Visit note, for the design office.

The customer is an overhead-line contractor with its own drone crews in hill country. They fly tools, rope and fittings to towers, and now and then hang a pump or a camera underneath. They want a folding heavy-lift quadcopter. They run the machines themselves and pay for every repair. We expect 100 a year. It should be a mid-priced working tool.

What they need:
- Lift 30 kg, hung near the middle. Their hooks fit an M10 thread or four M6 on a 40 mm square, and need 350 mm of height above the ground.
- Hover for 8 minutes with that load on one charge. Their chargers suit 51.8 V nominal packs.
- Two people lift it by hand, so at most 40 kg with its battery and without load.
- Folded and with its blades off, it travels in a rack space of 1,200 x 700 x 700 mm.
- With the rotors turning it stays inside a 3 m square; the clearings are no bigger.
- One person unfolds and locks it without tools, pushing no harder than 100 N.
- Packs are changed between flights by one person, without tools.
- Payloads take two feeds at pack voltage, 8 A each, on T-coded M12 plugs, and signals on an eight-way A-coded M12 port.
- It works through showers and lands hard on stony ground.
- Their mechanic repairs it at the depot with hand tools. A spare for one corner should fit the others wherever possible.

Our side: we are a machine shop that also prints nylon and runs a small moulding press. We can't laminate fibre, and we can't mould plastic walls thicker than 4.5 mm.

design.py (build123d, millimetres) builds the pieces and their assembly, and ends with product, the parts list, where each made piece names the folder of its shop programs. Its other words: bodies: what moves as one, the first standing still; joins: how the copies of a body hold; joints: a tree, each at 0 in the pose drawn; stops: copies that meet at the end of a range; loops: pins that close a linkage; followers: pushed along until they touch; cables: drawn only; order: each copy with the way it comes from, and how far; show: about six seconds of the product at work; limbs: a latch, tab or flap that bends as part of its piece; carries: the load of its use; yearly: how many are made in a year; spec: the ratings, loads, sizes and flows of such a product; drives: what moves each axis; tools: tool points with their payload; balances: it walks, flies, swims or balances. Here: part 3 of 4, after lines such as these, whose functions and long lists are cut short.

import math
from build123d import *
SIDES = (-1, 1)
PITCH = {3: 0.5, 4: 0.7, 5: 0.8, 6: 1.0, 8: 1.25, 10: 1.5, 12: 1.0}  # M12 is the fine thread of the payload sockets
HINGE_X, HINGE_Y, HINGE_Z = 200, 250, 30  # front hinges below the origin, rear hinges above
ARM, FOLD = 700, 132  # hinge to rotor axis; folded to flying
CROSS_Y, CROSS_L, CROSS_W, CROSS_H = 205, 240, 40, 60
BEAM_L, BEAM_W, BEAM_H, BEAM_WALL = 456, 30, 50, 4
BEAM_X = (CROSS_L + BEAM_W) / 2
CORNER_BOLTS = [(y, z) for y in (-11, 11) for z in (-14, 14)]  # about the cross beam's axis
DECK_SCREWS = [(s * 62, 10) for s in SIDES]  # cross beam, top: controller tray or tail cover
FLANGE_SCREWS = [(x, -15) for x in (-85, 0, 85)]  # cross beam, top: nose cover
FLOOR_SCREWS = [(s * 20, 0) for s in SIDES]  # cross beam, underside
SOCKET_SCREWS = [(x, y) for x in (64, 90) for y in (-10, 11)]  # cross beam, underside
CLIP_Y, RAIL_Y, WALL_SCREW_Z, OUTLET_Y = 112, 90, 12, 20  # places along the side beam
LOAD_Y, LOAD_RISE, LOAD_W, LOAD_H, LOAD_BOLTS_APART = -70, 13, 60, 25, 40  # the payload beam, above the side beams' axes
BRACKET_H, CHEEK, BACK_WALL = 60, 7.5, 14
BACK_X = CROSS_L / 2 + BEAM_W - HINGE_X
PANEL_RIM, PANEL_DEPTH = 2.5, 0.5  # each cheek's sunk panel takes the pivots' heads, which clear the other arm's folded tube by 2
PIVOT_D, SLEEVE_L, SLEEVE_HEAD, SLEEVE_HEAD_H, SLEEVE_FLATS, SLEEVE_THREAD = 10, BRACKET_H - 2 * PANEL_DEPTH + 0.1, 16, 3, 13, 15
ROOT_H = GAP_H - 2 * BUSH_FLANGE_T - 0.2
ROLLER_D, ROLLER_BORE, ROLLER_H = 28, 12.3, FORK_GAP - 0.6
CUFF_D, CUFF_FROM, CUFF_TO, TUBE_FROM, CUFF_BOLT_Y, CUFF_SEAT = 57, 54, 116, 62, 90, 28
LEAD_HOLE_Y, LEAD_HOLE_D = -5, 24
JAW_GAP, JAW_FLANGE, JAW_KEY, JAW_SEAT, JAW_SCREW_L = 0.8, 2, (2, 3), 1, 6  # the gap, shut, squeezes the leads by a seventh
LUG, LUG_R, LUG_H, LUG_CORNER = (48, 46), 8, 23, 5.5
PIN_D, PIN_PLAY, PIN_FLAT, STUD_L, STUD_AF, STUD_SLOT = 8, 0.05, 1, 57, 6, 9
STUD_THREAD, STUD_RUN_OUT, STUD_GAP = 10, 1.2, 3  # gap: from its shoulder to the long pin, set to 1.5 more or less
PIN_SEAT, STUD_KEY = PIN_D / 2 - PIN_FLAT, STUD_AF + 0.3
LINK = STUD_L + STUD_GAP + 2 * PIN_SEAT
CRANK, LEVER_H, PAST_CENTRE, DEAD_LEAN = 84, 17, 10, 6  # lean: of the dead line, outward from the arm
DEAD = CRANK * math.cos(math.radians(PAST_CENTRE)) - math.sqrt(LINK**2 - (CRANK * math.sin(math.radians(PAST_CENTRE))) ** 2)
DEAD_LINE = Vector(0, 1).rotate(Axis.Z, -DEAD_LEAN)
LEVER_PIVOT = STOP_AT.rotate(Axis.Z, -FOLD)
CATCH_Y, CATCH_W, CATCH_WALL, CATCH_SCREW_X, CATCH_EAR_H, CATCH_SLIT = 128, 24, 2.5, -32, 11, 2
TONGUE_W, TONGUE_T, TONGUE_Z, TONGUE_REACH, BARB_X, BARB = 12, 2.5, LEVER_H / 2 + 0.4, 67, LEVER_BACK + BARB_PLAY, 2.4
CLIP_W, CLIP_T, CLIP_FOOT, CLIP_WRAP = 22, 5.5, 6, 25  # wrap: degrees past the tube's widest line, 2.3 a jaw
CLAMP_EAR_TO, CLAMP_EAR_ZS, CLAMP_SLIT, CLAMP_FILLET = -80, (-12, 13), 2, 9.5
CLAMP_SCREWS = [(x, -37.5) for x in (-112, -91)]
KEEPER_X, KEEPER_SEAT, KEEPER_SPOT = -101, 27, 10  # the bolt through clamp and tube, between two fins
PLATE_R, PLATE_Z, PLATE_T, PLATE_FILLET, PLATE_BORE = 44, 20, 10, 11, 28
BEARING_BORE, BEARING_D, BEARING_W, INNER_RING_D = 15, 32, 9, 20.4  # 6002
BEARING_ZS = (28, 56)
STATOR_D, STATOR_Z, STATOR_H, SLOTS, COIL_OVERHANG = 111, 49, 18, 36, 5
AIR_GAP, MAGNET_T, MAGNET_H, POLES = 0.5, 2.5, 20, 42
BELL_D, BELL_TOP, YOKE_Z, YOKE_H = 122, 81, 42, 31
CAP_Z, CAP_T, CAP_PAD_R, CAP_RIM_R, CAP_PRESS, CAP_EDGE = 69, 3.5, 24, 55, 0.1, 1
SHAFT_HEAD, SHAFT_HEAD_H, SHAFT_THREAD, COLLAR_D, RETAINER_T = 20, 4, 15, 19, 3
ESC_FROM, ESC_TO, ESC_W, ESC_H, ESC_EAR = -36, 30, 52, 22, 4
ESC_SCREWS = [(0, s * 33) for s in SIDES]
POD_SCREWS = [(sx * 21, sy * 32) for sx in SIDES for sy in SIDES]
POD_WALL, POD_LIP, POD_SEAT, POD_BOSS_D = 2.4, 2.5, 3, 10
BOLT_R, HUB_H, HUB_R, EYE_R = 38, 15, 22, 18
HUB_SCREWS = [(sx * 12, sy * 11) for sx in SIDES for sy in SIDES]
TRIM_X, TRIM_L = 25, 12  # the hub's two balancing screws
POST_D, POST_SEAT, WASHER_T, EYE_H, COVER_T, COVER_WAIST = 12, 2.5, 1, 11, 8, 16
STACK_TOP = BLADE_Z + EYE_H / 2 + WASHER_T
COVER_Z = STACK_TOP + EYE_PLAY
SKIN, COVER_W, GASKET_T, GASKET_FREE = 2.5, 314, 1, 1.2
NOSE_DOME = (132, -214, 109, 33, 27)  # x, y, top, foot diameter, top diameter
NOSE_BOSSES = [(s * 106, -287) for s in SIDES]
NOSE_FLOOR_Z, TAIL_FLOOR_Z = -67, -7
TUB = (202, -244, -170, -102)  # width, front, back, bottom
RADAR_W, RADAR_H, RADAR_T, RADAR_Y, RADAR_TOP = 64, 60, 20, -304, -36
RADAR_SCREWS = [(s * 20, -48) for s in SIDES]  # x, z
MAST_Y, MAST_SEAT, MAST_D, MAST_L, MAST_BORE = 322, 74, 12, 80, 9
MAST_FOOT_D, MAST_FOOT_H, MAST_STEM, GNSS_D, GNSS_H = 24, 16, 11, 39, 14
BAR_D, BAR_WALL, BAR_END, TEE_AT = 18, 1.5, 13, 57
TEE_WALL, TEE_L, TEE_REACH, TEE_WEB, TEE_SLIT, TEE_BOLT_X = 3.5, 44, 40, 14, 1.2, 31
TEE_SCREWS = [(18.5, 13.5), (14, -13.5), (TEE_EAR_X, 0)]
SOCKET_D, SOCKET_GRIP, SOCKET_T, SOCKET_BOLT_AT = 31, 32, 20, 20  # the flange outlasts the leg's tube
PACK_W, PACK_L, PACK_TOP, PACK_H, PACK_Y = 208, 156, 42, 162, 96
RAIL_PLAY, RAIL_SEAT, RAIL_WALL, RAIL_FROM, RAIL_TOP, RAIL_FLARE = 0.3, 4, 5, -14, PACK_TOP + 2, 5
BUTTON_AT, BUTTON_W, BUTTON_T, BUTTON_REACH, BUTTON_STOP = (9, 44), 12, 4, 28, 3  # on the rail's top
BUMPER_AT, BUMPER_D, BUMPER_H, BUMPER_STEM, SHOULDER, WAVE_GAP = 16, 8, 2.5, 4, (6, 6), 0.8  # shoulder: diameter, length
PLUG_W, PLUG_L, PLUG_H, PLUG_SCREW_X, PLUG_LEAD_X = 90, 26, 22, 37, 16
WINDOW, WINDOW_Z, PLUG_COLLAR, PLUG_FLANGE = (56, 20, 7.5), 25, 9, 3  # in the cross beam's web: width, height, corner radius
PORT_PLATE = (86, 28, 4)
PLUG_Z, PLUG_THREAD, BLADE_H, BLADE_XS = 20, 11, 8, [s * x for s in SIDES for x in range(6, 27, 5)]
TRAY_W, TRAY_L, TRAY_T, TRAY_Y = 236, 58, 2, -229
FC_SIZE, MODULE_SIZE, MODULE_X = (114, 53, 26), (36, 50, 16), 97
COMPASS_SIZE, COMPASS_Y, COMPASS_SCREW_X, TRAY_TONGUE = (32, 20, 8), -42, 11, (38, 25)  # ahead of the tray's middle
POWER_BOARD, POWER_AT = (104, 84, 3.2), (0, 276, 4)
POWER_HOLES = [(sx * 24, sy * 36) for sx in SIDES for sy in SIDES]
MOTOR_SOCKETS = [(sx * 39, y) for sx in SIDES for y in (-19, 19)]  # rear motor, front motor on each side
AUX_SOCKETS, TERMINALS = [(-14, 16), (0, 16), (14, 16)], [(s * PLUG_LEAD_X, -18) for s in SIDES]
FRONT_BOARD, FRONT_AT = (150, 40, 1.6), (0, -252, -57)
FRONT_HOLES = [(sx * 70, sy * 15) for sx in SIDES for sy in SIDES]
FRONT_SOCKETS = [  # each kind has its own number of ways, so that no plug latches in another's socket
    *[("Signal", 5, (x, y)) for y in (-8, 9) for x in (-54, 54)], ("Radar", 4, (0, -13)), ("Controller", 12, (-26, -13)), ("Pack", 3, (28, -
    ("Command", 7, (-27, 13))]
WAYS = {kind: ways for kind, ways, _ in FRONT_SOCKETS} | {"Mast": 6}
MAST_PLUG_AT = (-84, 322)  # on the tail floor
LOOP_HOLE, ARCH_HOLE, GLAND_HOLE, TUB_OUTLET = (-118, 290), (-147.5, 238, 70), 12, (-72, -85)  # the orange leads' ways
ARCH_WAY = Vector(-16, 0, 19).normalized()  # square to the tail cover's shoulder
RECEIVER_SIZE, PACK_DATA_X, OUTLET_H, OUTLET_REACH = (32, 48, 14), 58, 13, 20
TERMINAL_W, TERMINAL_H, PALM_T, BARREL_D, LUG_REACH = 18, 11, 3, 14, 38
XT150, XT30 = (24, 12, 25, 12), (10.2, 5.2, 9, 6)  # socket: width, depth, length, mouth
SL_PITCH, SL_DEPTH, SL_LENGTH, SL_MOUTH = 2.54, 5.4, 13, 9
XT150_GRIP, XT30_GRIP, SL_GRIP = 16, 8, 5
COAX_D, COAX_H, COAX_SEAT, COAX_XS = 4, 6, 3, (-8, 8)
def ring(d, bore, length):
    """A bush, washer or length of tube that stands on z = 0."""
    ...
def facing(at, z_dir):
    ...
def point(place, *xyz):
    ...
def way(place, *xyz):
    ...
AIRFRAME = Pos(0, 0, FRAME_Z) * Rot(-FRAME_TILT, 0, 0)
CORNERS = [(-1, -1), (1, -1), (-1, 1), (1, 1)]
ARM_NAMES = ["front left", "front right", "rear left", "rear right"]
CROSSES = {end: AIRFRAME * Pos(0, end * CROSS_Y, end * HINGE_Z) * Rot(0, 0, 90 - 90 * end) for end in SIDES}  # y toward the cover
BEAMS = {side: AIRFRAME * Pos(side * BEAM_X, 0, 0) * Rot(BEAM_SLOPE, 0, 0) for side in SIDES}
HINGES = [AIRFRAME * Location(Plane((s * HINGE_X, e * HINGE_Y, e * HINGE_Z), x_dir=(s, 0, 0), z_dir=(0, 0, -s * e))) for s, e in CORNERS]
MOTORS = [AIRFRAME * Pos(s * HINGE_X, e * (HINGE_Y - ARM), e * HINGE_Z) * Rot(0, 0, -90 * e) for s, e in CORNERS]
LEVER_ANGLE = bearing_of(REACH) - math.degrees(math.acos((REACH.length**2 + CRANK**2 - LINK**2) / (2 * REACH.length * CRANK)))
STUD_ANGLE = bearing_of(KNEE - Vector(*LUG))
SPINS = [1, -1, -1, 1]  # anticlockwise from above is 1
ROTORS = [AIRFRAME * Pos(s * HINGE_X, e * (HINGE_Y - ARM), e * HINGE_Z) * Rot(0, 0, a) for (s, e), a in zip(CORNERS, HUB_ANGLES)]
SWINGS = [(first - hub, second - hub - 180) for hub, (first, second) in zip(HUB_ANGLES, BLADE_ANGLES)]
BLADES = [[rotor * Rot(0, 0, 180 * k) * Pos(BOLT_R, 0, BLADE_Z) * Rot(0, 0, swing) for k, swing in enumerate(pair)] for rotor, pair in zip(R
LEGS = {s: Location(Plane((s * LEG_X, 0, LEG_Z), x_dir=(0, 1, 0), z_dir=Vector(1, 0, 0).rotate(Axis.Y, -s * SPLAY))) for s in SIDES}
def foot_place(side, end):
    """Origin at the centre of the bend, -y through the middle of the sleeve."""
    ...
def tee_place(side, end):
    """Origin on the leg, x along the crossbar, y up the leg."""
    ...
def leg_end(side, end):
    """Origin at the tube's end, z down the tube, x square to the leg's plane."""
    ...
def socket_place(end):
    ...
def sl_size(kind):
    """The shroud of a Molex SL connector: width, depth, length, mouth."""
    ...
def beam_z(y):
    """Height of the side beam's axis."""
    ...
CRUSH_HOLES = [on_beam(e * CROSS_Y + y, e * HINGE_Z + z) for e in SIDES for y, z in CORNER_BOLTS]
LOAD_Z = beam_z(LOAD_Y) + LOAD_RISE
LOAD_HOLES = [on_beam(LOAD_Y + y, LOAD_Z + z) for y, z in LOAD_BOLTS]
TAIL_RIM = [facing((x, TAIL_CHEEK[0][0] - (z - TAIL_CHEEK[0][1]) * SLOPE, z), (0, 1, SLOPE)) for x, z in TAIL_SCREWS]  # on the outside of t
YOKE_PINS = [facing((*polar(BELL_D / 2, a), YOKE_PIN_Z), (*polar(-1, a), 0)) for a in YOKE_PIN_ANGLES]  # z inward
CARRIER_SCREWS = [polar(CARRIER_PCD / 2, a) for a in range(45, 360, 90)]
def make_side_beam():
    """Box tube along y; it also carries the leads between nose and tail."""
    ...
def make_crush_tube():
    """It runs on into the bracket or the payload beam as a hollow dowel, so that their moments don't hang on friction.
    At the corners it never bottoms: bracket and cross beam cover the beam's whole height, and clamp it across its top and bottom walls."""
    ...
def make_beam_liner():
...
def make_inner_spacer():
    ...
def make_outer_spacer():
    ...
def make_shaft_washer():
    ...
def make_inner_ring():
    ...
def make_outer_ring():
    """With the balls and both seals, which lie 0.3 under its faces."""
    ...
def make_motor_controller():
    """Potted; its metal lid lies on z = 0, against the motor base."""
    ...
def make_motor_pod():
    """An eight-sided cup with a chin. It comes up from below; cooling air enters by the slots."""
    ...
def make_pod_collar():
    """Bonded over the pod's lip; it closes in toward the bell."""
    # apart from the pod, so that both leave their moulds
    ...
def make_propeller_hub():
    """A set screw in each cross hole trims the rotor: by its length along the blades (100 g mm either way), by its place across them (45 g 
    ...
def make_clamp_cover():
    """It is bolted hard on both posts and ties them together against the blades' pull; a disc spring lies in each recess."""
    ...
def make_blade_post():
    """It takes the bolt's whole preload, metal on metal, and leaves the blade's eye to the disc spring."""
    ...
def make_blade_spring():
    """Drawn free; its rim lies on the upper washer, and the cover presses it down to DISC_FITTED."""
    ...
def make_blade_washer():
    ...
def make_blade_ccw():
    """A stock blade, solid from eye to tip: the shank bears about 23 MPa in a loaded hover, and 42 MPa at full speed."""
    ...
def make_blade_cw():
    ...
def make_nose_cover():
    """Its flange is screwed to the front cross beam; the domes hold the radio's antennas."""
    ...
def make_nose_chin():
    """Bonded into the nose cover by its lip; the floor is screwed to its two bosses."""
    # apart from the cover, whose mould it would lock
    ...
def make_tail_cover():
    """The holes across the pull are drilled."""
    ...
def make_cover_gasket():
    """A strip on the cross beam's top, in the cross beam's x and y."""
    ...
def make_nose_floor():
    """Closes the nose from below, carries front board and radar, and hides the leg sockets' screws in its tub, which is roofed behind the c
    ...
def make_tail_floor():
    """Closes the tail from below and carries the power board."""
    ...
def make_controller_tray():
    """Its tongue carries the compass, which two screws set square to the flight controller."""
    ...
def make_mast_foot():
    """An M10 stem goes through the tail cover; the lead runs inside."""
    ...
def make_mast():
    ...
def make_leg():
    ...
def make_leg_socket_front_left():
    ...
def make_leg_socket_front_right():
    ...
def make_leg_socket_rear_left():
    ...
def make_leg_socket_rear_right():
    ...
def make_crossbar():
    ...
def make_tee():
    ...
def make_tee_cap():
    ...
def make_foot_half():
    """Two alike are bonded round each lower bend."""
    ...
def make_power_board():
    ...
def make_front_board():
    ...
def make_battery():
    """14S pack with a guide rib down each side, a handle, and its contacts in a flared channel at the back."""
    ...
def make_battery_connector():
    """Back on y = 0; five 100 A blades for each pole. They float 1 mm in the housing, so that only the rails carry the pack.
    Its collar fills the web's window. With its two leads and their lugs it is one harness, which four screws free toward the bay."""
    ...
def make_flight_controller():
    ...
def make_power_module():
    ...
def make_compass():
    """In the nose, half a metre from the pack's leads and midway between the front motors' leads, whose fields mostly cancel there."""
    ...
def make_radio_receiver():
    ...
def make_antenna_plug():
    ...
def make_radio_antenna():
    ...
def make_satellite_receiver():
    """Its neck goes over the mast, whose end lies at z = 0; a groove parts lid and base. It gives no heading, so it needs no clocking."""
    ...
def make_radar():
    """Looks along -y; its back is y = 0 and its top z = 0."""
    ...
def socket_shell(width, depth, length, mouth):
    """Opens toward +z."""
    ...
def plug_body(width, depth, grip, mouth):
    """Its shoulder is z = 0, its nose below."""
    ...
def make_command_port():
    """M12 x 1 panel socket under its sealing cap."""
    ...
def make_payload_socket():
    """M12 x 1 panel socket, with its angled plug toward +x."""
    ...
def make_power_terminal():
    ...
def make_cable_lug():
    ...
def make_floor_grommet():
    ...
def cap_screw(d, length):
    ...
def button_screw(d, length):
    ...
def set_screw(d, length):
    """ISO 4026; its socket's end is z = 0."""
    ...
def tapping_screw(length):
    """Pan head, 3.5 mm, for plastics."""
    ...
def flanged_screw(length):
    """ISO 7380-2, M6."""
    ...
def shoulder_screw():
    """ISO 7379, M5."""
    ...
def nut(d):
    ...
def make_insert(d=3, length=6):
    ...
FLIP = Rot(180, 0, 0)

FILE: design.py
PIVOTS = [AIRFRAME * Pos(point(AIRFRAME.inverse() * hinge, *at)) for hinge in HINGES for at in ((0, 0), tuple(LEVER_PIVOT))]  # upright; arm, then lever
LEVERS = [hinge * Pos(LEVER_PIVOT) * Rot(0, 0, LEVER_ANGLE) for hinge in HINGES]
LONG_PINS = [hinge * Pos(*LUG) * Rot(0, 0, STUD_ANGLE) for hinge in HINGES]  # x along the stud
CLIPS = [AIRFRAME * Location(Plane((s * (BEAM_X + BEAM_W / 2), -e * CLIP_Y, beam_z(-e * CLIP_Y)), x_dir=(s, 0, 0), z_dir=(0, 0, e))) for s, e in CORNERS]
RAILS = [AIRFRAME * Pos(s * CROSS_L / 2, RAIL_Y, 0) * Rot(0, 0, 90 + 90 * s) for s in SIDES]
BUTTONS = [rail * Pos(*BUTTON_AT, RAIL_TOP) for rail in RAILS]
CATCHES = [hinge * Pos(0, CATCH_Y) * Rot(90 + 90 * s * e, 0, 0) for hinge, (s, e) in zip(HINGES, CORNERS)]  # the tongue is on top
LOAD = AIRFRAME * Pos(0, LOAD_Y, LOAD_Z)
LOAD_SEATS = [place * facing((s * BEAM_W / 2, y, z), (s, 0, 0)) for s, place in BEAMS.items() for y, z in LOAD_HOLES]  # z outward
TEES = [tee_place(s, e) for s, e in CORNERS]
TEE_TOPS = [tee if way(tee, 0, 0, 1).Z > 0 else tee * FLIP for tee in TEES]  # z toward the bolt's head
SOCKET_BOLTS = [leg_end(s, e) * Pos(0, 0, SOCKET_BOLT_AT) * Rot(0, 90, 0) for s, e in CORNERS]
POWER, FRONT = AIRFRAME * Pos(POWER_AT), AIRFRAME * Pos(FRONT_AT)
POWER_TOP, FRONT_TOP = POWER * Pos(0, 0, POWER_BOARD[2]), FRONT * Pos(0, 0, FRONT_BOARD[2])
XT150S = [POWER_TOP * Location(Plane((math.copysign(abs(x) - 4, x), y, XT150[1] / 2), x_dir=(0, x, 0), z_dir=(x, 0, 0))) for x, y in MOTOR_SOCKETS]
XT30S = [POWER_TOP * Pos(x, y) * Rot(0, 0, 90) for x, y in AUX_SOCKETS]
DECK_Z = CROSS_H / 2 - HINGE_Z + GASKET_T
DECK = AIRFRAME * Pos(0, TRAY_Y, DECK_Z + TRAY_T)
SL_PLACES = {kind: [FRONT_TOP * Pos(*at) for name, _, at in FRONT_SOCKETS if name == kind] for kind in WAYS}
SL_PLACES["Mast"] = [AIRFRAME * Location(Plane((*MAST_PLUG_AT, TAIL_FLOOR_Z + SKIN + SL_DEPTH / 2), x_dir=(0, 1, 0), z_dir=(1, 0, 0)))]
COAXES = [DECK * Pos(x - MODULE_X, 0, RECEIVER_SIZE[2]) for x in COAX_XS]
CONNECTOR = AIRFRAME * Pos(0, CROSS_Y - CROSS_W / 2, PLUG_Z)
MAST = AIRFRAME * Pos(0, MAST_Y, MAST_SEAT)
ARCH = AIRFRAME * facing(ARCH_HOLE, -ARCH_WAY)
PORT = CROSSES[-1] * Pos(0, -CROSS_W / 2, WINDOW_Z - HINGE_Z) * Rot(90, 0, 0)  # z toward the bay
COMPASS = DECK * Pos(0, COMPASS_Y)
JAWS = [hinge * Pos(BACK_X, LEAD_HOLE_Y) * Rot(0, 90, 0) for hinge in HINGES]
LINERS = [place * Rot(a, 0, 0) * Pos(0, BEAM_L / 2) for place in BEAMS.values() for a in (180, 0)]  # y out of the beam
ANTENNAS = [AIRFRAME * Pos(s * NOSE_DOME[0], NOSE_DOME[1], NOSE_DOME[2] - SKIN) for s in SIDES]
OUTLETS = [BEAMS[-1] * Pos(0, OUTLET_Y, BEAM_H / 2) * Rot(0, 0, 70), AIRFRAME * Location(Plane((TUB_OUTLET[0], TUB[2], TUB_OUTLET[1]), x_dir=(-1, 0, -0.5), z_dir=(0, 1, 0)))]
DATA_OUTLET = BEAMS[1] * Pos(0, OUTLET_Y, BEAM_H / 2) * Rot(0, 0, -60)
NOSE_INSERTS = [AIRFRAME * Pos(x, y, NOSE_FLOOR_Z + SKIN) * FLIP for x, y in NOSE_BOSSES]
TAIL_INSERTS = [AIRFRAME * place * Pos(0, 0, -SKIN) for place in TAIL_RIM]

if __name__ == "__main__":
    side_beam, crush_tube, cross_beam, bracket, clip, rail = make_side_beam(), make_crush_tube(), make_cross_beam(), make_hinge_bracket(), make_arm_clip(), make_battery_rail()
    root, tube, sleeve, hinge_bush, lever, bush = make_arm_root(), make_arm_tube(), make_pivot_sleeve(), make_hinge_bush(), make_latch_lever(), make_stop_bush()

    long_pin, short_pin, stud, jaw, liner = make_long_pin(), make_short_pin(), make_latch_stud(), make_lead_jaw(), make_beam_liner()
    roller, catch, button, bumper, disc_spring, tee_cap = make_lead_roller(), make_latch_catch(), make_battery_latch(), make_latch_bumper(), make_blade_spring(), make_tee_cap()
    base, carrier, stator, magnets, yoke, cap = make_motor_base(), make_stator_carrier(), make_stator(), make_magnet_ring(), make_rotor_yoke(), make_bell_cap()
    shaft, inner_spacer, outer_spacer, shaft_washer = make_rotor_shaft(), make_inner_spacer(), make_outer_spacer(), make_shaft_washer()
    inner_ring, outer_ring, esc, pod, collar = make_inner_ring(), make_outer_ring(), make_motor_controller(), make_motor_pod(), make_pod_collar()
    hub, clamp_cover, post, blade_washer, blade_ccw, blade_cw = make_propeller_hub(), make_clamp_cover(), make_blade_post(), make_blade_washer(), make_blade_ccw(), make_blade_cw()
    leg, crossbar, tee, foot, gasket = make_leg(), make_crossbar(), make_tee(), make_foot_half(), make_cover_gasket()
    antenna, outlet, terminal, lug, insert = make_radio_antenna(), make_payload_socket(), make_power_terminal(), make_cable_lug(), make_insert()
    xt150_socket, xt30_socket, sl_sockets = socket_shell(*XT150), socket_shell(*XT30), {kind: socket_shell(*sl_size(kind)) for kind in WAYS}
    xt150_plug, xt30_plug = plug_body(*XT150[:2], XT150_GRIP, XT150[3]), plug_body(*XT30[:2], XT30_GRIP, XT30[3])
    sl_plugs = {kind: plug_body(*sl_size(kind)[:2], SL_GRIP, SL_MOUTH) for kind in WAYS}
    m3x8, m3x12, st3x16, m4x10, m4x12, m4x16 = cap_screw(3, 8), cap_screw(3, 12), tapping_screw(16), cap_screw(4, 10), cap_screw(4, 12), cap_screw(4, 16)
    m4x20, m4x30, m4x35, m5x60, m5x25, m6x60 = cap_screw(4, 20), cap_screw(4, 30), cap_screw(4, 35), button_screw(5, 60), cap_screw(5, 25), cap_screw(6, 60)
    m5x65, m6x12, m6x16, m8x35, m8x12 = cap_screw(5, 65), flanged_screw(12), button_screw(6, 16), button_screw(8, 35), button_screw(8, 12)
    m3x16, m6x50, washer6, wave6, m5_shoulder, insert5 = cap_screw(3, 16), cap_screw(6, 50), ring(12, 6.4, 1.6), ring(12, 6.4, 0.5), shoulder_screw(), make_insert(5, 8)
    yoke_pin, floor_grommet, coax_plug, jaw_screw, trim_screw = make_yoke_pin(), make_floor_grommet(), make_antenna_plug(), set_screw(4, JAW_SCREW_L), set_screw(6, TRIM_L)
    low_m4x8, nut3, nut4, nut5 = button_screw(4, 8), nut(3), nut(4), nut(5)
    along_x, back_x, tee_pad = Rot(0, 90, 0), Rot(0, -90, 0), BAR_D / 2 + TEE_WALL
    assembly = Compound(children=[
        *[place * cross_beam for place in CROSSES.values()],  # Cross beam
        *[place * side_beam for place in BEAMS.values()],  # Side beam
        *[place * facing((-s * BEAM_W / 2, y, z), (s, 0, 0)) * crush_tube for s, place in BEAMS.items() for y, z in CRUSH_HOLES],  # Crush tube
        *[place * liner for place in LINERS],  # Beam liner
        LOAD * make_payload_beam(),  # Payload beam-1
        *[place * FLIP * crush_tube for place in LOAD_SEATS],  # Payload dowel
        *[place * washer6 for place in LOAD_SEATS],  # Payload washer
        *[place * Pos(0, 0, 1.6) * m6x50 for place in LOAD_SEATS],  # Payload bolt
        *[hinge * bracket for hinge in HINGES],  # Hinge bracket
        *[hinge * Pos(BACK_X + BACK_WALL, HINGE_Y - CROSS_Y + y, z) * along_x * m6x60 for hinge in HINGES for y, z in CORNER_BOLTS],  # Corner bolt
        *[place * Rot(0, 0, a) * jaw for place in JAWS for a in (0, 180)],  # Lead jaw
        *[place * Pos(0, JAW_SEAT - JAW_R - JAW_SCREW_L, BACK_WALL / 2) * Rot(90, 0, 0) * jaw_screw for place in JAWS],  # Jaw screw
        *[place * clip for place in CLIPS],  # Arm clip
        *[place * Pos(CLIP_FOOT, 0, s * WALL_SCREW_Z) * along_x * m4x10 for place in CLIPS for s in SIDES],  # Clip screw
        *[place * rail for place in RAILS],  # Battery rail
        *[place * Pos(RAIL_SEAT, 0, beam_z(RAIL_Y) + s * WALL_SCREW_Z) * along_x * low_m4x8 for place in RAILS for s in SIDES],  # Rail screw
        *[place * Pos(0, 0, -SHOULDER_SINK) * insert5 for place in BUTTONS],  # Rail insert
        *[place * button for place in BUTTONS],  # Battery latch
        *[place * Pos(BUMPER_AT, 0) * bumper for place in BUTTONS],  # Latch bumper
        *[place * Pos(0, 0, BUTTON_T) * wave6 for place in BUTTONS],  # Wave washer
        *[place * Pos(0, 0, BUTTON_T + WAVE_GAP) * m5_shoulder for place in BUTTONS],  # Shoulder screw
        *[place * leg for place in LEGS.values()],  # Leg
        *[foot_place(s, e) * Rot(0, a, 0) * foot for s, e in CORNERS for a in (0, 180)],  # Foot half
        *[tee_place(1, e) * Pos(BAR_END, 0) * along_x * crossbar for e in SIDES],  # Crossbar
        *[place * tee for place in TEES],  # Tee
        *[place * tee_cap for place in TEES],  # Tee cap
        *[place * Pos(x, y, TEE_WEB / 2) * st3x16 for place in TEES for x, y in TEE_SCREWS],  # Tee screw
        *[place * Pos(TEE_BOLT_X, 0, tee_pad) * m4x30 for place in TEE_TOPS],  # Crossbar bolt
        *[place * Pos(TEE_BOLT_X, 0, -tee_pad) * FLIP * nut4 for place in TEE_TOPS],  # Crossbar nut
        socket_place(-1) * make_leg_socket_front_left(),  # Leg socket front left-1
        socket_place(-1) * make_leg_socket_front_right(),  # Leg socket front right-1
        socket_place(1) * make_leg_socket_rear_left(),  # Leg socket rear left-1
        socket_place(1) * make_leg_socket_rear_right(),  # Leg socket rear right-1
        *[place * Pos(0, 0, SOCKET_D / 2 - 1) * m4x35 for place in SOCKET_BOLTS],  # Leg bolt
        *[place * Pos(0, 0, 1 - SOCKET_D / 2) * FLIP * nut4 for place in SOCKET_BOLTS],  # Leg nut
        *[socket_place(e) * Pos(s * x, e * y, -SOCKET_T) * FLIP * m4x30 for s, e in CORNERS for x, y in SOCKET_SCREWS],  # Socket screw
        *[hinge * root for hinge in HINGES],  # Arm root
        *[hinge * Pos(0, TUBE_FROM) * Rot(-90, 0, 0) * tube for hinge in HINGES],  # Arm tube
        *[hinge * Pos(CUFF_SEAT, CUFF_BOLT_Y) * along_x * m5x65 for hinge in HINGES],  # Cuff bolt
        *[hinge * Pos(-CUFF_SEAT, CUFF_BOLT_Y) * back_x * nut5 for hinge in HINGES],  # Cuff nut
        *[place * Rot(a, 0, 0) * Pos(0, 0, ROOT_H / 2) * hinge_bush for place in PIVOTS[::2] for a in (180, 0)],  # Hinge bush
        *[place * Pos(0, 0, -ROLLER_H / 2) * roller for place in PIVOTS[::2]],  # Lead roller
        *[place * Rot(a, 0, 0) * Pos(0, 0, LEVER_H / 2) * bush for place in PIVOTS[1::2] for a in (180, 0)],  # Stop bush
        *[place * Pos(0, 0, BRACKET_H / 2 - PANEL_DEPTH) * sleeve for place in PIVOTS],  # Pivot sleeve
        *[place * Pos(0, 0, BRACKET_H / 2 - PANEL_DEPTH - SLEEVE_L) * FLIP * m6x12 for place in PIVOTS],  # Pivot screw
        *[place * lever for place in LEVERS],  # Latch lever
        *[place * long_pin for place in LONG_PINS],  # Long pin
        *[place * Pos(LINK, 0) * Rot(0, 0, 180) * short_pin for place in LONG_PINS],  # Short pin
        *[place * Pos(PIN_SEAT + STUD_GAP, 0) * along_x * Rot(0, 0, 90) * stud for place in LONG_PINS],  # Latch stud
        *[place * Pos(LINK + PIN_SEAT, 0) * along_x * m4x12 for place in LONG_PINS],  # Stud screw
        *[place * catch for place in CATCHES],  # Latch catch
        *[place * Pos(CATCH_SCREW_X, 0, CATCH_EAR_H / 2) * m3x16 for place in CATCHES],  # Catch screw
        *[place * Pos(CATCH_SCREW_X, 0, -CATCH_EAR_H / 2) * FLIP * nut3 for place in CATCHES],  # Catch nut
        *[motor * base for motor in MOTORS],  # Motor base
        *[motor * Pos(x, y, CLAMP_EAR_ZS[0]) * FLIP * m5x25 for motor in MOTORS for x, y in CLAMP_SCREWS],  # Clamp screw
        *[motor * Pos(KEEPER_X, 0, -KEEPER_SEAT) * FLIP * m5x60 for motor in MOTORS],  # Keeper bolt
        *[motor * carrier for motor in MOTORS],  # Stator carrier
        *[motor * Pos(x, y, PLATE_Z + 4.5) * FLIP * m4x16 for motor in MOTORS for x, y in CARRIER_SCREWS],  # Carrier screw
        *[motor * stator for motor in MOTORS],  # Stator
        *[motor * Pos(0, 0, z) * outer_ring for motor in MOTORS for z in BEARING_ZS],  # Bearing outer ring
        *[motor * Pos(0, 0, z) * inner_ring for motor in MOTORS for z in BEARING_ZS],  # Bearing inner ring
        *[motor * Pos(0, 0, BEARING_ZS[0] + BEARING_W) * outer_spacer for motor in MOTORS],  # Outer spacer
        *[motor * Pos(0, 0, BEARING_ZS[0] + BEARING_W) * inner_spacer for motor in MOTORS],  # Inner spacer
        *[motor * Pos(0, 0, PLATE_Z) * esc for motor in MOTORS],  # Motor controller
        *[motor * Pos(x, y, PLATE_Z - ESC_EAR) * FLIP * m3x12 for motor in MOTORS for x, y in ESC_SCREWS],  # Controller screw
        *[motor * pod for motor in MOTORS],  # Motor pod
        *[motor * collar for motor in MOTORS],  # Pod collar
        *[motor * Pos(x, y, PLATE_Z - POD_SEAT) * FLIP * m3x12 for motor in MOTORS for x, y in POD_SCREWS],  # Pod screw
        *[rotor * cap for rotor in ROTORS],  # Bell cap
        *[rotor * Pos(0, 0, YOKE_Z) * yoke for rotor in ROTORS],  # Rotor yoke
        *[rotor * place * Pos(0, 0, 0.1) * yoke_pin for rotor in ROTORS for place in YOKE_PINS],  # Yoke pin
        *[rotor * Pos(0, 0, CAP_Z - MAGNET_H) * magnets for rotor in ROTORS],  # Magnet ring
        *[rotor * shaft for rotor in ROTORS],  # Rotor shaft
        *[rotor * Pos(0, 0, BEARING_ZS[0] - RETAINER_T) * shaft_washer for rotor in ROTORS],  # Shaft washer
        *[rotor * Pos(0, 0, BEARING_ZS[0] - RETAINER_T) * FLIP * m6x16 for rotor in ROTORS],  # Shaft screw
        *[rotor * Pos(0, 0, BELL_TOP) * hub for rotor in ROTORS],  # Propeller hub
        *[rotor * Pos(x, y, BELL_TOP + HUB_H - 4.5) * m4x20 for rotor in ROTORS for x, y in HUB_SCREWS],  # Hub screw
        *[rotor * Pos(s * TRIM_X, -TRIM_L / 2, BELL_TOP + HUB_H / 2) * Rot(90, 0, 0) * trim_screw for rotor in ROTORS for s in SIDES],  # Trim screw
        *[rotor * Pos(-s * BOLT_R, 0, BELL_TOP + HUB_H - POST_SEAT) * post for rotor in ROTORS for s in SIDES],  # Blade post
        *[rotor * Pos(-s * BOLT_R, 0, BELL_TOP + HUB_H) * blade_washer for rotor in ROTORS for s in SIDES],  # Lower washer
        *[place * blade_ccw for pair, spin in zip(BLADES, SPINS) for place in pair if spin > 0],  # Blade CCW
        *[place * blade_cw for pair, spin in zip(BLADES, SPINS) for place in pair if spin < 0],  # Blade CW
        *[rotor * Pos(-s * BOLT_R, 0, STACK_TOP - WASHER_T) * blade_washer for rotor in ROTORS for s in SIDES],  # Upper washer
        *[rotor * Pos(-s * BOLT_R, 0, STACK_TOP) * disc_spring for rotor in ROTORS for s in SIDES],  # Blade spring
        *[rotor * Pos(0, 0, COVER_Z) * clamp_cover for rotor in ROTORS],  # Clamp cover
        *[rotor * Pos(-s * BOLT_R, 0, COVER_Z + COVER_T) * m8x35 for rotor in ROTORS for s in SIDES],  # Blade bolt
        AIRFRAME * make_nose_cover(),  # Nose cover-1
        AIRFRAME * make_nose_chin(),  # Nose chin-1
        AIRFRAME * make_tail_cover(),  # Tail cover-1
        AIRFRAME * make_nose_floor(),  # Nose floor-1
        AIRFRAME * make_tail_floor(),  # Tail floor-1
        *[place * Pos(0, 0, CROSS_H / 2) * gasket for place in CROSSES.values()],  # Cover gasket
        *[CROSSES[e] * Pos(x, y, CROSS_H / 2 + GASKET_T + SKIN) * m4x12 for e, holes in ((-1, FLANGE_SCREWS), (1, DECK_SCREWS)) for x, y in holes],  # Cover screw
        *[CROSSES[-1] * Pos(x, y, -CROSS_H / 2 - 3) * FLIP * m4x12 for x, y in FLOOR_SCREWS],  # Nose floor screw
        *[AIRFRAME * Pos(x, CROSS_Y + y, TAIL_FLOOR_Z) * FLIP * m4x16 for x, y in FLOOR_SCREWS],  # Tail floor screw
        *[place * insert for place in NOSE_INSERTS + TAIL_INSERTS],  # Cover insert
        *[place * Pos(0, 0, SKIN) * m3x8 for place in NOSE_INSERTS + TAIL_INSERTS],  # Rim screw
        *[place * Pos(x, y) * insert for place, holes in ((FRONT, FRONT_HOLES), (POWER, POWER_HOLES)) for x, y in holes],  # Board insert
        *[place * Pos(x, y) * m3x8 for place, holes in ((FRONT_TOP, FRONT_HOLES), (POWER_TOP, POWER_HOLES)) for x, y in holes],  # Board screw
        POWER * make_power_board(),  # Power board-1
        *[place * xt150_socket for place in XT150S],  # Motor socket
        *[place * Pos(0, 0, XT150[2]) * xt150_plug for place in XT150S],  # Motor plug
        *[place * xt30_socket for place in XT30S],  # Auxiliary socket
        *[place * Pos(0, 0, XT30[2]) * xt30_plug for place in XT30S],  # Auxiliary plug
        *[POWER_TOP * Pos(x, y) * terminal for x, y in TERMINALS],  # Power terminal
        *[POWER_TOP * Pos(x, y, TERMINAL_H) * lug for x, y in TERMINALS],  # Cable lug
        *[POWER_TOP * Pos(x, y, TERMINAL_H + PALM_T) * m8x12 for x, y in TERMINALS],  # Terminal screw
        FRONT * make_front_board(),  # Front board-1
        *[place * sl_sockets["Signal"] for place in SL_PLACES["Signal"]],  # Signal socket
        *[place * Pos(0, 0, SL_LENGTH) * sl_plugs["Signal"] for place in SL_PLACES["Signal"]],  # Signal plug
        *[place * sl_sockets["Radar"] for place in SL_PLACES["Radar"]],  # Radar socket
        *[place * Pos(0, 0, SL_LENGTH) * sl_plugs["Radar"] for place in SL_PLACES["Radar"]],  # Radar plug
        *[place * sl_sockets["Controller"] for place in SL_PLACES["Controller"]],  # Controller socket
        *[place * Pos(0, 0, SL_LENGTH) * sl_plugs["Controller"] for place in SL_PLACES["Controller"]],  # Controller plug
        *[place * sl_sockets["Pack"] for place in SL_PLACES["Pack"]],  # Pack socket
        *[place * Pos(0, 0, SL_LENGTH) * sl_plugs["Pack"] for place in SL_PLACES["Pack"]],  # Pack plug
        *[place * sl_sockets["Supply"] for place in SL_PLACES["Supply"]],  # Supply socket
        *[place * Pos(0, 0, SL_LENGTH) * sl_plugs["Supply"] for place in SL_PLACES["Supply"]],  # Supply plug
        *[place * sl_sockets["Mast"] for place in SL_PLACES["Mast"]],  # Mast socket
        *[place * Pos(0, 0, SL_LENGTH) * sl_plugs["Mast"] for place in SL_PLACES["Mast"]],  # Mast plug
        *[place * sl_sockets["Command"] for place in SL_PLACES["Command"]],  # Command socket
        *[place * Pos(0, 0, SL_LENGTH) * sl_plugs["Command"] for place in SL_PLACES["Command"]],  # Command plug
        DECK * Pos(0, 0, -TRAY_T) * make_controller_tray(),  # Controller tray-1
        *[CROSSES[-1] * Pos(x, y, CROSS_H / 2 + GASKET_T + TRAY_T) * m4x12 for x, y in DECK_SCREWS],  # Tray screw
        DECK * make_flight_controller(),  # Flight controller-1
        COMPASS * make_compass(),  # Compass-1
        *[COMPASS * Pos(s * COMPASS_SCREW_X, 0, COMPASS_SIZE[2]) * m3x12 for s in SIDES],  # Compass screw
        DECK * Pos(MODULE_X, 0) * make_power_module(),  # Power module-1
        DECK * Pos(-MODULE_X, 0) * make_radio_receiver(),  # Radio receiver-1
        *[place * antenna for place in ANTENNAS],  # Radio antenna
        *[place * coax_plug for place in COAXES],  # Antenna plug
        AIRFRAME * Pos(0, RADAR_Y + RADAR_T, RADAR_TOP) * make_radar(),  # Radar-1
        *[AIRFRAME * Pos(x, RADAR_Y + RADAR_T + 4, z) * Rot(-90, 0, 0) * m3x8 for x, z in RADAR_SCREWS],  # Radar screw
        MAST * make_mast_foot(),  # Mast foot-1
        MAST * Pos(0, 0, -SKIN) * FLIP * ring(20, 10.5, 2),  # Mast washer-1
        MAST * Pos(0, 0, -SKIN - 2) * FLIP * nut(10),  # Mast nut-1
        MAST * Pos(0, 0, 3) * make_mast(),  # Mast-1
        MAST * Pos(0, 0, 3 + MAST_L) * make_satellite_receiver(),  # Satellite receiver-1
        *[place * outlet for place in OUTLETS],  # Payload socket
        DATA_OUTLET * outlet,  # Data socket-1
        OUTLETS[1] * Pos(0, 0, -SKIN) * FLIP * nut(12),  # Socket nut-1
        AIRFRAME * Pos(*LOOP_HOLE, TAIL_FLOOR_Z) * floor_grommet,  # Floor grommet-1
        ARCH * floor_grommet,  # Cover grommet-1
        PORT * make_port_plate(),  # Port plate-1
        *[PORT * Pos(s * PLUG_SCREW_X, PLUG_Z - WINDOW_Z, PORT_PLATE[2]) * m4x12 for s in SIDES],  # Port screw
        PORT * Pos(0, 0, PORT_PLATE[2]) * make_command_port(),  # Command port-1
        CONNECTOR * make_battery_connector(),  # Battery connector-1
        *[CONNECTOR * Pos(s * PLUG_SCREW_X, -8) * Rot(90, 0, 0) * m4x16 for s in SIDES],  # Connector screw
        AIRFRAME * Pos(0, PACK_Y) * make_battery(),  # Battery-1
    ])


# ---------------------------------------------------------------- Product


def copies(name, count, group=0):
    """The names of one group of copies, where each group has count of them."""
    return [f"{name}-{group * count + n + 1}" for n in range(count)]


def made(name, material, finish, **more):
    return {name: {"folder": name.lower().replace(" ", "_"), "material": material, "finish": finish, **more}}


def bought(name, what, finish, material, grams, **more):
    return {name: {"bought": what, "finish": finish, "material": material, "grams": grams, **more}}


def thread(male, d, start, end):
    return {"male": male, "d": d, "pitch": PITCH[d], "from": start, "to": end}


ALLOY, STAINLESS, ACETAL, NYLON = "aluminium 6061-T6", "stainless steel 303", "acetal (POM)", "PA12"
STRONG_ALLOY, PIN_STEEL = "aluminium 7075-T6", "alloy steel 42CrMo4"  # the steel is bought quenched and tempered
ANODISED, COATED, BLACK, TAN, BLADE_GREY = "#1c1d20 anodised aluminium", "#17181a paint", "#1e1f22 plastic", "#85734f paint", "#454a54 plastic"
FASTENERS = {  # screws in metal are set with thread locker; the shaft screw carries lift and no drive torque
    "ISO4762 M3x8": ["Rim screw", "Board screw", "Radar screw"], "ISO4762 M3x12": ["Controller screw", "Pod screw"], "TAPPING 3.5x16": ["Tee screw"],
    "ISO4762 M4x10": ["Clip screw"], "ISO7380 M4x8": ["Rail screw"], "ISO4762 M4x12": ["Stud screw", "Cover screw", "Nose floor screw", "Tray screw", "Port screw"],
    "ISO4762 M4x16": ["Carrier screw", "Tail floor screw", "Connector screw"], "ISO4762 M4x20": ["Hub screw"],
    "ISO4762 M4x30": ["Crossbar bolt", "Socket screw"], "ISO4762 M4x35": ["Leg bolt"], "ISO7380 M8x12": ["Terminal screw"], "ISO4762 M5x25": ["Clamp screw"],
    "ISO4762 M6x60": ["Corner bolt"], "ISO4762 M5x65": ["Cuff bolt"], "ISO7380 M5x60": ["Keeper bolt"], "ISO7380 M6x16": ["Shaft screw"],
    "ISO4762 M3x16": ["Catch screw"], "ISO4762 M6x50": ["Payload bolt"], "ISO7089 M6": ["Payload washer"], "DIN137 M6": ["Wave washer"],
    "ISO7380 M8x35": ["Blade bolt"], "ISO10511 M3": ["Catch nut"], "ISO10511 M4": ["Crossbar nut", "Leg nut"], "ISO7040 M5": ["Cuff nut"],
    "ISO4035 M10": ["Mast nut"], "ISO7089 M10": ["Mast washer"], "ISO4035 M12x1": ["Socket nut"], "ISO4026 M4x6": ["Jaw screw"], "ISO4026 M6x12": ["Trim screw"]}
PIECES = {
    **made("Cross beam", ALLOY, ANODISED), **made("Side beam", ALLOY, ANODISED), **made("Payload beam", ALLOY, ANODISED),
    **{name: made("Crush tube", ALLOY, "aluminium")["Crush tube"] for name in ("Crush tube", "Payload dowel")},
    **made("Hinge bracket", ALLOY, ANODISED), **made("Arm root", ALLOY, ANODISED), **made("Latch lever", STRONG_ALLOY, ANODISED),
    **made("Arm clip", NYLON, BLACK), **made("Battery rail", NYLON, BLACK), **made("Battery latch", ALLOY, ANODISED),
    **made("Lead roller", ACETAL, BLACK), **made("Latch catch", NYLON, BLACK), **made("Lead jaw", NYLON, BLACK), **made("Beam liner", NYLON, BLACK),
    **made("Pivot sleeve", PIN_STEEL, "nickel", threads=[thread(False, 6, [0, 0, -SLEEVE_L], [0, 0, SLEEVE_THREAD - SLEEVE_L])]),
    **made("Stop bush", "TPU", "black rubber"), **made("Short pin", PIN_STEEL, "nickel"), **made("Port plate", ALLOY, ANODISED),
    **made("Long pin", PIN_STEEL, "nickel", threads=[thread(False, 4, [PIN_SEAT, 0, 0], [-PIN_D / 2, 0, 0])]),
    **made("Latch stud", PIN_STEEL, "nickel", threads=[thread(True, 4, [0, 0, -STUD_RUN_OUT], [0, 0, -STUD_THREAD]), thread(False, 4, [0, 0, STUD_L], [0, 0, STUD_L - STUD_THREAD])]),
    **made("Leg", ALLOY, COATED), **made("Crossbar", ALLOY, COATED), **made("Foot half", "rubber EPDM", "#303134 rubber"),
    **made("Tee", NYLON, BLACK), **made("Tee cap", NYLON, BLACK),
    **{key: piece for arm in ARM_NAMES for key, piece in made(f"Leg socket {arm}", NYLON, BLACK).items()},
    **made("Motor base", ALLOY, ANODISED), **made("Stator carrier", ALLOY, ANODISED), **made("Bell cap", ALLOY, ANODISED),
    **made("Rotor yoke", "mild steel S235", COATED), **made("Rotor shaft", STAINLESS, "stainless steel"), **made("Shaft washer", STAINLESS, "stainless steel"),
    **made("Inner spacer", STAINLESS, "stainless steel"), **made("Outer spacer", ALLOY, "aluminium"), **made("Motor pod", "PC-ABS", BLACK), **made("Pod collar", "PC-ABS", BLACK),
    **made("Propeller hub", ALLOY, ANODISED), **made("Clamp cover", ALLOY, ANODISED), **made("Blade post", STAINLESS, "stainless steel"),
    **{name: made("Blade washer", ACETAL, BLACK)["Blade washer"] for name in ("Lower washer", "Upper washer")},
    **made("Nose cover", "PC-ABS", TAN), **made("Nose chin", NYLON, TAN), **made("Tail cover", "PC-ABS", TAN),
    **made("Nose floor", NYLON, BLACK), **made("Tail floor", NYLON, BLACK),
    **made("Cover gasket", "silicone", "black rubber"), **made("Controller tray", "aluminium 5052-H32", "aluminium"),
    **made("Mast foot", ALLOY, ANODISED, threads=[thread(True, 10, [0, 0, -3], [0, 0, -MAST_STEM])]),

    **made("Mast", ALLOY, ANODISED), **made("Power board", "FR4", "green"), **made("Front board", "FR4", "green"),
    **{name: {"bought": size, "finish": "stainless steel"} for size, names in FASTENERS.items() for name in names},
    **{name: {"bought": "INSERT M3x6"} for name in ("Cover insert", "Board insert")}, "Rail insert": {"bought": "INSERT M5x8"},
    "Compass screw": {"bought": "ISO4762 M3x12", "finish": "brass"},
    **{name: {"bought": "BEARING 6002"} for name in ("Bearing outer ring", "Bearing inner ring")},
    **bought("Arm tube", "carbon fibre tube 50 x 46 x 576, drilled", "#25272b plastic", "carbon fibre", 270),
    **{key: piece for hand in ("CCW", "CW") for key, piece in
       bought(f"Blade {hand}", f"folding propeller blade, 47 inch, {hand}, carbon-filled nylon, sold in balanced pairs", BLADE_GREY, "PA6-CF30", 180).items()},
    **bought("Hinge bush", "flanged wrapped bush ISO 3547, 10 x 12 x 12, PTFE lined", "tin", "phosphor bronze", 4.3),
    **bought("Pivot screw", "flanged button head screw ISO 7380-2, M6 x 12", "stainless steel", "stainless steel 304", 4.4, threads=[thread(True, 6, [0, 0, 0], [0, 0, -12])]),
    **bought("Shoulder screw", "shoulder screw ISO 7379, 6 x 6, M5", "stainless steel", "stainless steel 304", 5.5,
             threads=[thread(True, 5, [0, 0, -SHOULDER[1]], [0, 0, -SHOULDER[1] - 9.5])]),
    **bought("Latch bumper", "push-in rubber bumper 8 x 2.5", "black rubber", "rubber EPDM", 0.2),
    **bought("Blade spring", "disc spring DIN 2093 C 25 x 12.2 x 0.7", "stainless steel", "stainless spring steel 301", 2.1, flexible=True),
    **bought("Yoke pin", "coiled spring pin ISO 8750 2 x 6", "stainless steel", "stainless steel 304", 0.1),
    **bought("Stator", "frameless outrunner motor 111 x 18, 36 slots 42 poles, 52 V 2600 W", "copper", "electrical steel M270-35A", 780),
    **bought("Magnet ring", "frameless outrunner motor 111 x 18, 36 slots 42 poles, 52 V 2600 W", "nickel", "NdFeB", 125),
    **bought("Motor controller", "potted FOC motor controller 14S, 80 A, 200 A peak, CAN", "#2a2b2e paint", ALLOY, 190),
    **bought("Battery", "lithium polymer pack 14S 51.8 V 30 Ah with protection board, thermistor, fuse and switch", "#2b2c30 plastic", "PC-ABS", 10200),
    **bought("Battery connector", "floating blade connector 500 A, panel mount, with two 50 mm2 leads", BLACK, "PBT-GF30 V0", 140),
    **bought("Flight controller", "flight controller 12 V 5 W with gyroscopes, accelerometers and barometer", "#3a3d42 paint", ALLOY, 165),
    **bought("Power module", "power module, 12 to 80 V in, 12 V 3 A out, fused", "#3a3d42 paint", ALLOY, 50),
    **bought("Radio receiver", "radio receiver 2.4 GHz 5 V 1 W", BLACK, "ABS", 30),
    **bought("Radio antenna", "helical antenna 2.4 GHz", BLACK, "ABS", 8),
    **bought("Satellite receiver", "GNSS receiver 5 V 0.5 W", BLACK, "ASA", 25), **bought("Compass", "three-axis compass module 5 V 0.1 W", BLACK, "ABS", 8),
    **bought("Radar", "obstacle radar 12 V 2 W", "#1b1d23 plastic", "ASA", 90, threads=[thread(False, 3, [x, 0, z - RADAR_TOP], [x, -7, z - RADAR_TOP]) for x, z in RADAR_SCREWS]),
    # the payload sockets are blind and park the payload's leads
    **bought("Payload socket", "M12 T-coded power socket with angled plug, 63 V 12 A", BLACK, "PA6-GF30", 18, threads=[thread(True, 12, [0, 0, 0], [0, 0, -8])]),
    **bought("Data socket", "M12 A-coded signal socket with angled plug, 5 ways", BLACK, "PA6-GF30", 18, threads=[thread(True, 12, [0, 0, 0], [0, 0, -8])]),
    **bought("Command port", "M12 A-coded signal socket with cap, 8 ways", BLACK, "PA6-GF30", 12, threads=[thread(True, 12, [0, 0, 0], [0, 0, -8])]),
    **bought("Motor socket", "right-angle board socket for an XT150 pair, 60 A, 130 A peak", "#e0a92a plastic", "PA6 V0", 12),
    **bought("Motor plug", "XT150 pair, 60 A, 130 A peak", "#e0a92a plastic", "PA6 V0", 12),  # its contacts snap into the housings once the leads are drawn in
    **bought("Auxiliary socket", "XT30U board socket 15 A", "#e0a92a plastic", "PA6 V0", 1), **bought("Auxiliary plug", "XT30U lead plug 15 A", "#e0a92a plastic", "PA6 V0", 1),
    **{key: piece for kind, ways in WAYS.items() for part in ("socket", "plug")
       for key, piece in bought(f"{kind} {part}", f"Molex SL latching {part}, {ways} ways", BLACK, "PBT-GF30 V0", 0.2 * ways).items()},
    **bought("Antenna plug", "MMCX plug", "gold", "brass C360", 0.6),
    **bought("Power terminal", "solder-in power terminal M8, 12 mm shank, 500 A", "tin", "brass C360", 29, threads=[thread(False, 8, [0, 0, TERMINAL_H], [0, 0, 1])]),
    **bought("Cable lug", "crimp lug 50 mm2 M8", "tin", "copper", 24),
    **{key: piece for name in ("Floor grommet", "Cover grommet") for key, piece in bought(name, "grommet 12 x 7", "black rubber", "rubber EPDM", 1).items()}}

UPRIGHT = way(AIRFRAME, 0, 0, 1)
BLADE_COPIES = [copies(f"Blade {'CCW' if spin > 0 else 'CW'}", 2, SPINS[:k].count(spin)) for k, spin in enumerate(SPINS)]
SWING_BACK, SWING_ON = 129, 150  # from straight out until the trailing edge meets the hub, or the leading edge the clamp cover
GIVE = math.degrees((DEAD + LINK - CRANK) / Vector(*LUG).cross(DEAD_LINE).Z)  # at the dead point the arm sinks so much further into its stop bushes
CATCH_LIFT = 8
FLYING = {f"{name} fold": FOLD for name in ARM_NAMES}
LOCKED = STUD_ANGLE - LEVER_ANGLE - math.degrees(math.asin(DEAD * math.sin(math.radians(PAST_CENTRE)) / LINK))


def of_arm(k, **counts):
    return [copy for name, count in counts.items() for copy in copies(name.replace("_", " "), count, k)]


def hinge(name, on, moves, at, axis, **more):
    return {"name": name, "type": "hinge", "on": on, "moves": moves, "at": at, "axis": axis, **more}


BODIES, JOINTS, LOOPS, JOINS, STOPS, DRIVES, LIMBS, FOLLOWERS = {"frame": []}, [], [], [], [], [], [], []
for k, name in enumerate(ARM_NAMES):
    n, fold_axis = k + 1, way(HINGES[k], 0, 0, -1)
    BODIES |= {
        f"{name} arm": of_arm(k, Arm_root=1, Arm_tube=1, Cuff_bolt=1, Cuff_nut=1, Hinge_bush=2, Lead_roller=1, Latch_catch=1, Catch_screw=1, Catch_nut=1,
                              Motor_base=1, Clamp_screw=2, Keeper_bolt=1, Stator_carrier=1, Carrier_screw=4, Stator=1,
                              Bearing_outer_ring=2, Outer_spacer=1, Motor_controller=1, Controller_screw=2, Motor_pod=1, Pod_collar=1, Pod_screw=4),
        f"{name} lever": of_arm(k, Latch_lever=1, Stop_bush=2),
        f"{name} stud": of_arm(k, Latch_stud=1, Long_pin=1, Short_pin=1, Stud_screw=1),
        f"{name} rotor": of_arm(k, Bell_cap=1, Rotor_yoke=1, Yoke_pin=3, Magnet_ring=1, Rotor_shaft=1, Shaft_washer=1, Shaft_screw=1, Bearing_inner_ring=2, Inner_spacer=1,
                                Propeller_hub=1, Hub_screw=4, Trim_screw=2, Blade_post=2, Lower_washer=2, Upper_washer=2, Blade_spring=2, Clamp_cover=1, Blade_bolt=2),
        **{f"{name} blade {j + 1}": [blade] for j, blade in enumerate(BLADE_COPIES[k])}}
    clipped, caught = [f"Arm clip-{n}", f"Arm tube-{n}"], [f"Latch catch-{n}", f"Latch lever-{n}"]
    spread = {f"{name} blade {j + 1}": -swing for j, swing in enumerate(SWINGS[k])}
    first = {"after": {f"{ARM_NAMES[k - 2]} fold": FOLD}} if k > 1 else {}  # a rear arm swings out over the front arm of its side
    JOINTS += [
        # as drawn, the clip holds the folded arm and with it the linkage; in flight the latch holds the arm, and the catch holds the latch
        hinge(f"{name} fold", "frame", f"{name} arm", HINGES[k].position, fold_axis, range=[0, FOLD + GIVE], holds_by=clipped, **first),
        hinge(f"{name} latch", "frame", f"{name} lever", LEVERS[k].position, fold_axis),  # it can't turn all round: the loop sets its swing
        hinge(f"{name} stud", f"{name} lever", f"{name} stud", point(LEVERS[k], CRANK, 0), fold_axis, range=[LOCKED, 0], holds_by=clipped, **first),
        hinge(f"{name} rotor", f"{name} arm", f"{name} rotor", point(ROTORS[k], 0, 0, STATOR_Z), UPRIGHT * SPINS[k], after=FLYING | spread),
        *[hinge(f"{name} blade {j + 1}", f"{name} rotor", f"{name} blade {j + 1}", BLADES[k][j].position, UPRIGHT, range=sorted(SPINS[k] * limit - swing for limit in (-SWING_BACK, SWING_ON)),
                after=FLYING | {f"{name} blade {2 - j}": -SWINGS[k][1 - j]}, holds_by=[f"Upper washer-{2 * k + j + 1}", BLADE_COPIES[k][j]]) for j, swing in enumerate(SWINGS[k])]]
    LOOPS.append({"between": [f"{name} stud", f"{name} arm"], "at": LONG_PINS[k].position, "axis": fold_axis})
    STOPS.append({"joint": f"{name} fold", "at": FOLD, "between": [f"Arm root-{n}", f"Stop bush-{2 * n}"]})
    STOPS.append({"joint": f"{name} stud", "at": LOCKED, "between": caught})
    LIMBS.append({"name": f"{name} catch", "of": caught[0], "box": [[CATCH_R + 1, -CATCH_W, 0], [TONGUE_REACH + 1, CATCH_W, CATCH_R]],
                  "at": point(CATCHES[k], CATCH_R + 1, 0, TONGUE_Z + TONGUE_T / 2), "axis": way(CATCHES[k], 0, -1, 0), "range": [0, CATCH_LIFT]})
    FOLLOWERS.append({"joint": f"{name} catch", "between": [f"{name} catch", caught[1]], "toward": -1})
    DRIVES.append({"joint": f"{name} rotor", "by": [f"Stator-{n}", f"Magnet ring-{n}"], "rated": 9, "peak": 16, "speed": 3200 * 6})  # at 2600 W, and at 120 A with the propeller
    JOINS += [[f"Arm tube-{n}", f"Arm root-{n}", "glue"], [f"Motor base-{n}", f"Arm tube-{n}", "clamp"], [f"Stator-{n}", f"Stator carrier-{n}", "glue"],
              [f"Rotor yoke-{n}", f"Bell cap-{n}", "press"], [f"Magnet ring-{n}", f"Rotor yoke-{n}", "glue"], [f"Beam liner-{n}", f"Side beam-{k // 2 + 1}", "glue"],
              *[[half, f"Leg-{k % 2 + 1}", "glue"] for half in copies("Foot half", 2, k)], [f"Pod collar-{n}", f"Motor pod-{n}", "glue"],
              *[[f"{half}-{n}", f"Leg-{k % 2 + 1}", "clamp"] for half in ("Tee", "Tee cap")], [f"Latch catch-{n}", f"Arm tube-{n}", "clamp"],
              *[[pin, f"Bell cap-{n}", "press"] for pin in copies("Yoke pin", 3, k)], *[[copy, f"Arm root-{n}", "press"] for copy in copies("Hinge bush", 2, k)]]
for n, (name, at) in enumerate(zip(("left pack latch", "right pack latch"), BUTTONS), 1):
    button = f"Battery latch-{n}"
    BODIES[name] = [button, f"Latch bumper-{n}"]
    JOINTS.append(hinge(name, "frame", name, at.position, UPRIGHT, range=[0, 90], holds_by=[f"Wave washer-{n}", button]))
    STOPS += [{"joint": name, "at": angle, "between": [button, f"Battery rail-{n}"]} for angle in (0, 90)]
    JOINS += [[f"Latch bumper-{n}", button, "press"], [f"Rail insert-{n}", f"Battery rail-{n}", "press"], ["Battery-1", f"Battery rail-{n}", "rests"]]
for kind, count in {"Motor": 4, "Auxiliary": 3, **{kind: len(places) for kind, places in SL_PLACES.items()}}.items():
    seat = ["Tail floor-1", "glue"] if kind == "Mast" else ["Front board-1" if kind in WAYS else "Power board-1", "solder"]
    for socket, plug in zip(copies(f"{kind} socket", count), copies(f"{kind} plug", count)):
        JOINS += [[socket, *seat], [plug, socket, "press"]]  # the plugs are held by their contacts or latches and come off by hand
JOINS += [
    *[[copy, "Power board-1", "solder"] for copy in copies("Power terminal", 2)],
    *[[copy, piece, "press"] for g, piece in enumerate(("Nose chin-1", "Tail floor-1")) for copy in copies("Cover insert", 2, g)], ["Nose chin-1", "Nose cover-1", "glue"],
    *[[copy, f"{end} floor-1", "press"] for g, end in enumerate(("Nose", "Tail")) for copy in copies("Board insert", 4, g)],
    *[[f"{unit}-1", "Controller tray-1", "glue"] for unit in ("Flight controller", "Power module", "Radio receiver")],  # damping foam tape
    *[[copy, "Nose cover-1", "glue"] for copy in copies("Radio antenna", 2)], *[[copy, "Radio receiver-1", "press"] for copy in copies("Antenna plug", 2)],
    ["Mast-1", "Mast foot-1", "glue"], ["Satellite receiver-1", "Mast-1", "glue"],
    ["Floor grommet-1", "Tail floor-1", "press"], ["Cover grommet-1", "Tail cover-1", "press"]]


def put(names, place=None, side=(0, 0, 1), travel=40):
    """A step of assembly: what comes in, from which side of a place, and how far."""
    names = [names] if isinstance(names, str) else names
    return {"put": names, "from": way(place, *side), "travel": travel} if place else {"put": names}


def group(name, steps, *how):
    return [{"group": name, "steps": steps}, put(f"@{name}", *how)]


ABOVE, BELOW, OUT, IN = (0, 0, 1), (0, 0, -1), (1, 0, 0), (-1, 0, 0)


def gear_steps():
    steps = [put("Leg-1"), *[put(f"Tee cap-{k + 1}", TEES[k], BELOW, 15) for k in (0, 2)], *[put(f"Crossbar-{g + 1}", TEES[2 * g], ABOVE, 20) for g in (0, 1)],
             put("Leg-2", Pos(), OUT), *[put(f"Tee cap-{k + 1}", TEES[k], BELOW, 15) for k in (1, 3)]]
    for k, (s, e) in enumerate(CORNERS):
        steps += [put(f"Tee-{k + 1}", TEES[k], ABOVE, 15), put(of_arm(k, Tee_screw=len(TEE_SCREWS)), TEES[k], ABOVE),
                  put(f"Crossbar bolt-{k + 1}", TEE_TOPS[k], ABOVE), put(f"Crossbar nut-{k + 1}", TEE_TOPS[k], BELOW, 15),
                  put(f"Foot half-{2 * k + 1}", foot_place(s, e), ABOVE), put(f"Foot half-{2 * k + 2}", foot_place(s, e), BELOW),
                  put(f"Leg socket {ARM_NAMES[k]}-1", leg_end(s, e), BELOW), put(f"Leg bolt-{k + 1}", SOCKET_BOLTS[k], ABOVE), put(f"Leg nut-{k + 1}", SOCKET_BOLTS[k], BELOW, 12)]
    return steps


def hinge_steps(k):
    n, at = k + 1, HINGES[k]

    def pair(name):
        return [put(copy, AIRFRAME, side, 15) for copy, side in zip(copies(name, 2, k), (BELOW, ABOVE))]

    def pivot(number):
        return [put(f"Pivot sleeve-{number}", AIRFRAME, ABOVE, 65), put(f"Pivot screw-{number}", AIRFRAME, BELOW, 15)]

    return [*group(f"root {n}", [put(f"Arm root-{n}"), put(f"Lead roller-{n}", at, (0, -1, 0)), *pair("Hinge bush")], at, OUT, 100), *pivot(2 * n - 1),
            put(f"Long pin-{n}", AIRFRAME, ABOVE, 30), put(f"Latch stud-{n}", LONG_PINS[k], OUT, 20),
            *group(f"lever {n}", [put(f"Latch lever-{n}"), put(f"Short pin-{n}", AIRFRAME, ABOVE, 25), *pair("Stop bush")], LONG_PINS[k], OUT),
            *pivot(2 * n), put(f"Stud screw-{n}", LONG_PINS[k], OUT, 20)]  # tightened once the stud is set, so that about 70 N shut the lever


def arm_steps(k):
    n, motor = k + 1, MOTORS[k]
    bell = [put(f"Bell cap-{n}"), *[put(pin, ROTORS[k] * at, BELOW, 10) for pin, at in zip(copies("Yoke pin", 3, k), YOKE_PINS)], put(f"Rotor yoke-{n}", motor, BELOW),
            put(f"Magnet ring-{n}", motor, BELOW), put(f"Rotor shaft-{n}", motor, ABOVE, 70)]
    lower, upper = ([f"Bearing {race} ring-{2 * k + j}" for race in ("outer", "inner")] for j in (1, 2))
    drive = [put(f"Stator carrier-{n}"), put(upper, motor, BELOW, 50), put(of_arm(k, Outer_spacer=1, Inner_spacer=1), motor, BELOW), put(lower, motor, BELOW),
             put(f"Stator-{n}", motor), *group(f"bell {n}", bell, motor, ABOVE, 60), put(f"Shaft washer-{n}", motor, BELOW), put(f"Shaft screw-{n}", motor, BELOW)]
    unit = [put(f"Motor base-{n}"), *group(f"motor {n}", drive, motor), put(of_arm(k, Carrier_screw=4), motor, BELOW), put(f"Motor controller-{n}", motor, BELOW),
            put(of_arm(k, Controller_screw=2), motor, BELOW), *group(f"pod {n}", [put(f"Motor pod-{n}"), put(f"Pod collar-{n}", motor)], motor, BELOW, 90),
            put(of_arm(k, Pod_screw=4), motor, BELOW, 70)]
    catch = [put(f"Latch catch-{n}"), put(f"Catch screw-{n}", AIRFRAME, ABOVE), put(f"Catch nut-{n}", AIRFRAME, BELOW)]  # tightened with the arm latched
    return [*group(f"catch {n}", catch, HINGES[k], OUT, 90), put(f"Arm tube-{n}", HINGES[k], (0, 1, 0), 600), put(f"Cuff bolt-{n}", HINGES[k], OUT, 70), put(f"Cuff nut-{n}", HINGES[k], IN, 10),
            *group(f"power unit {n}", unit, motor, OUT, 80), put(f"Keeper bolt-{n}", motor, BELOW, 65), put(of_arm(k, Clamp_screw=2), motor, BELOW),
            *group(f"jaws {n}", [put(f"Lead jaw-{2 * k + 1}"), put(f"Lead jaw-{2 * k + 2}", JAWS[k], (0, 1, 0), 10)], HINGES[k], IN, 20),
            put(f"Jaw screw-{n}", HINGES[k], (0, -1, 0), 10)]  # tightened with the arm unfolded


def propeller_steps(k):
    """Each bell has been balanced alone, with putty. The blades come as a pair whose moments agree within 40 g mm, and are only changed as one.
    The rotor is then run, and trimmed with the hub's screws to 24 g mm: grade G6.3, or 1.2 N in a loaded hover."""
    def stack(**counts):
        return [put(of_arm(k, **{part: count}), AIRFRAME) for part, count in counts.items()]

    blades = [put(blade, AIRFRAME) for blade in BLADE_COPIES[k]]
    return [*stack(Propeller_hub=1, Hub_screw=4, Blade_post=2, Lower_washer=2), *blades, *stack(Upper_washer=2, Blade_spring=2, Clamp_cover=1, Blade_bolt=2),
            put(of_arm(k, Trim_screw=2), ROTORS[k], (0, -1, 0), 30)]


def beam_steps(g, side):
    beam = [put(f"Side beam-{g + 1}"), put(copies("Crush tube", 8, g), AIRFRAME, (side, 0, 0)), put("Data socket-1" if side > 0 else "Payload socket-1", BEAMS[side], ABOVE, 20),
            *[put(f"Beam liner-{n + 1}", LINERS[n], (0, 1, 0), 15) for n in (2 * g, 2 * g + 1)]]
    steps = group(f"side {g + 1}", beam, AIRFRAME, (side, 0, 0))
    return steps + ([put("Cross beam-2", AIRFRAME, OUT)] if side < 0 else [])


def on_front_board(part):
    return [copy for kind, places in SL_PLACES.items() if kind != "Mast" for copy in copies(f"{kind} {part}", len(places))]


# The leads are drawn through each arm before its power unit goes on, and through brackets, grommets and beams before the plugs go in; they have no step
ORDER = [put("Cross beam-1"), *beam_steps(0, -1), *beam_steps(1, 1), put("Payload beam-1", AIRFRAME, BELOW, 60)]
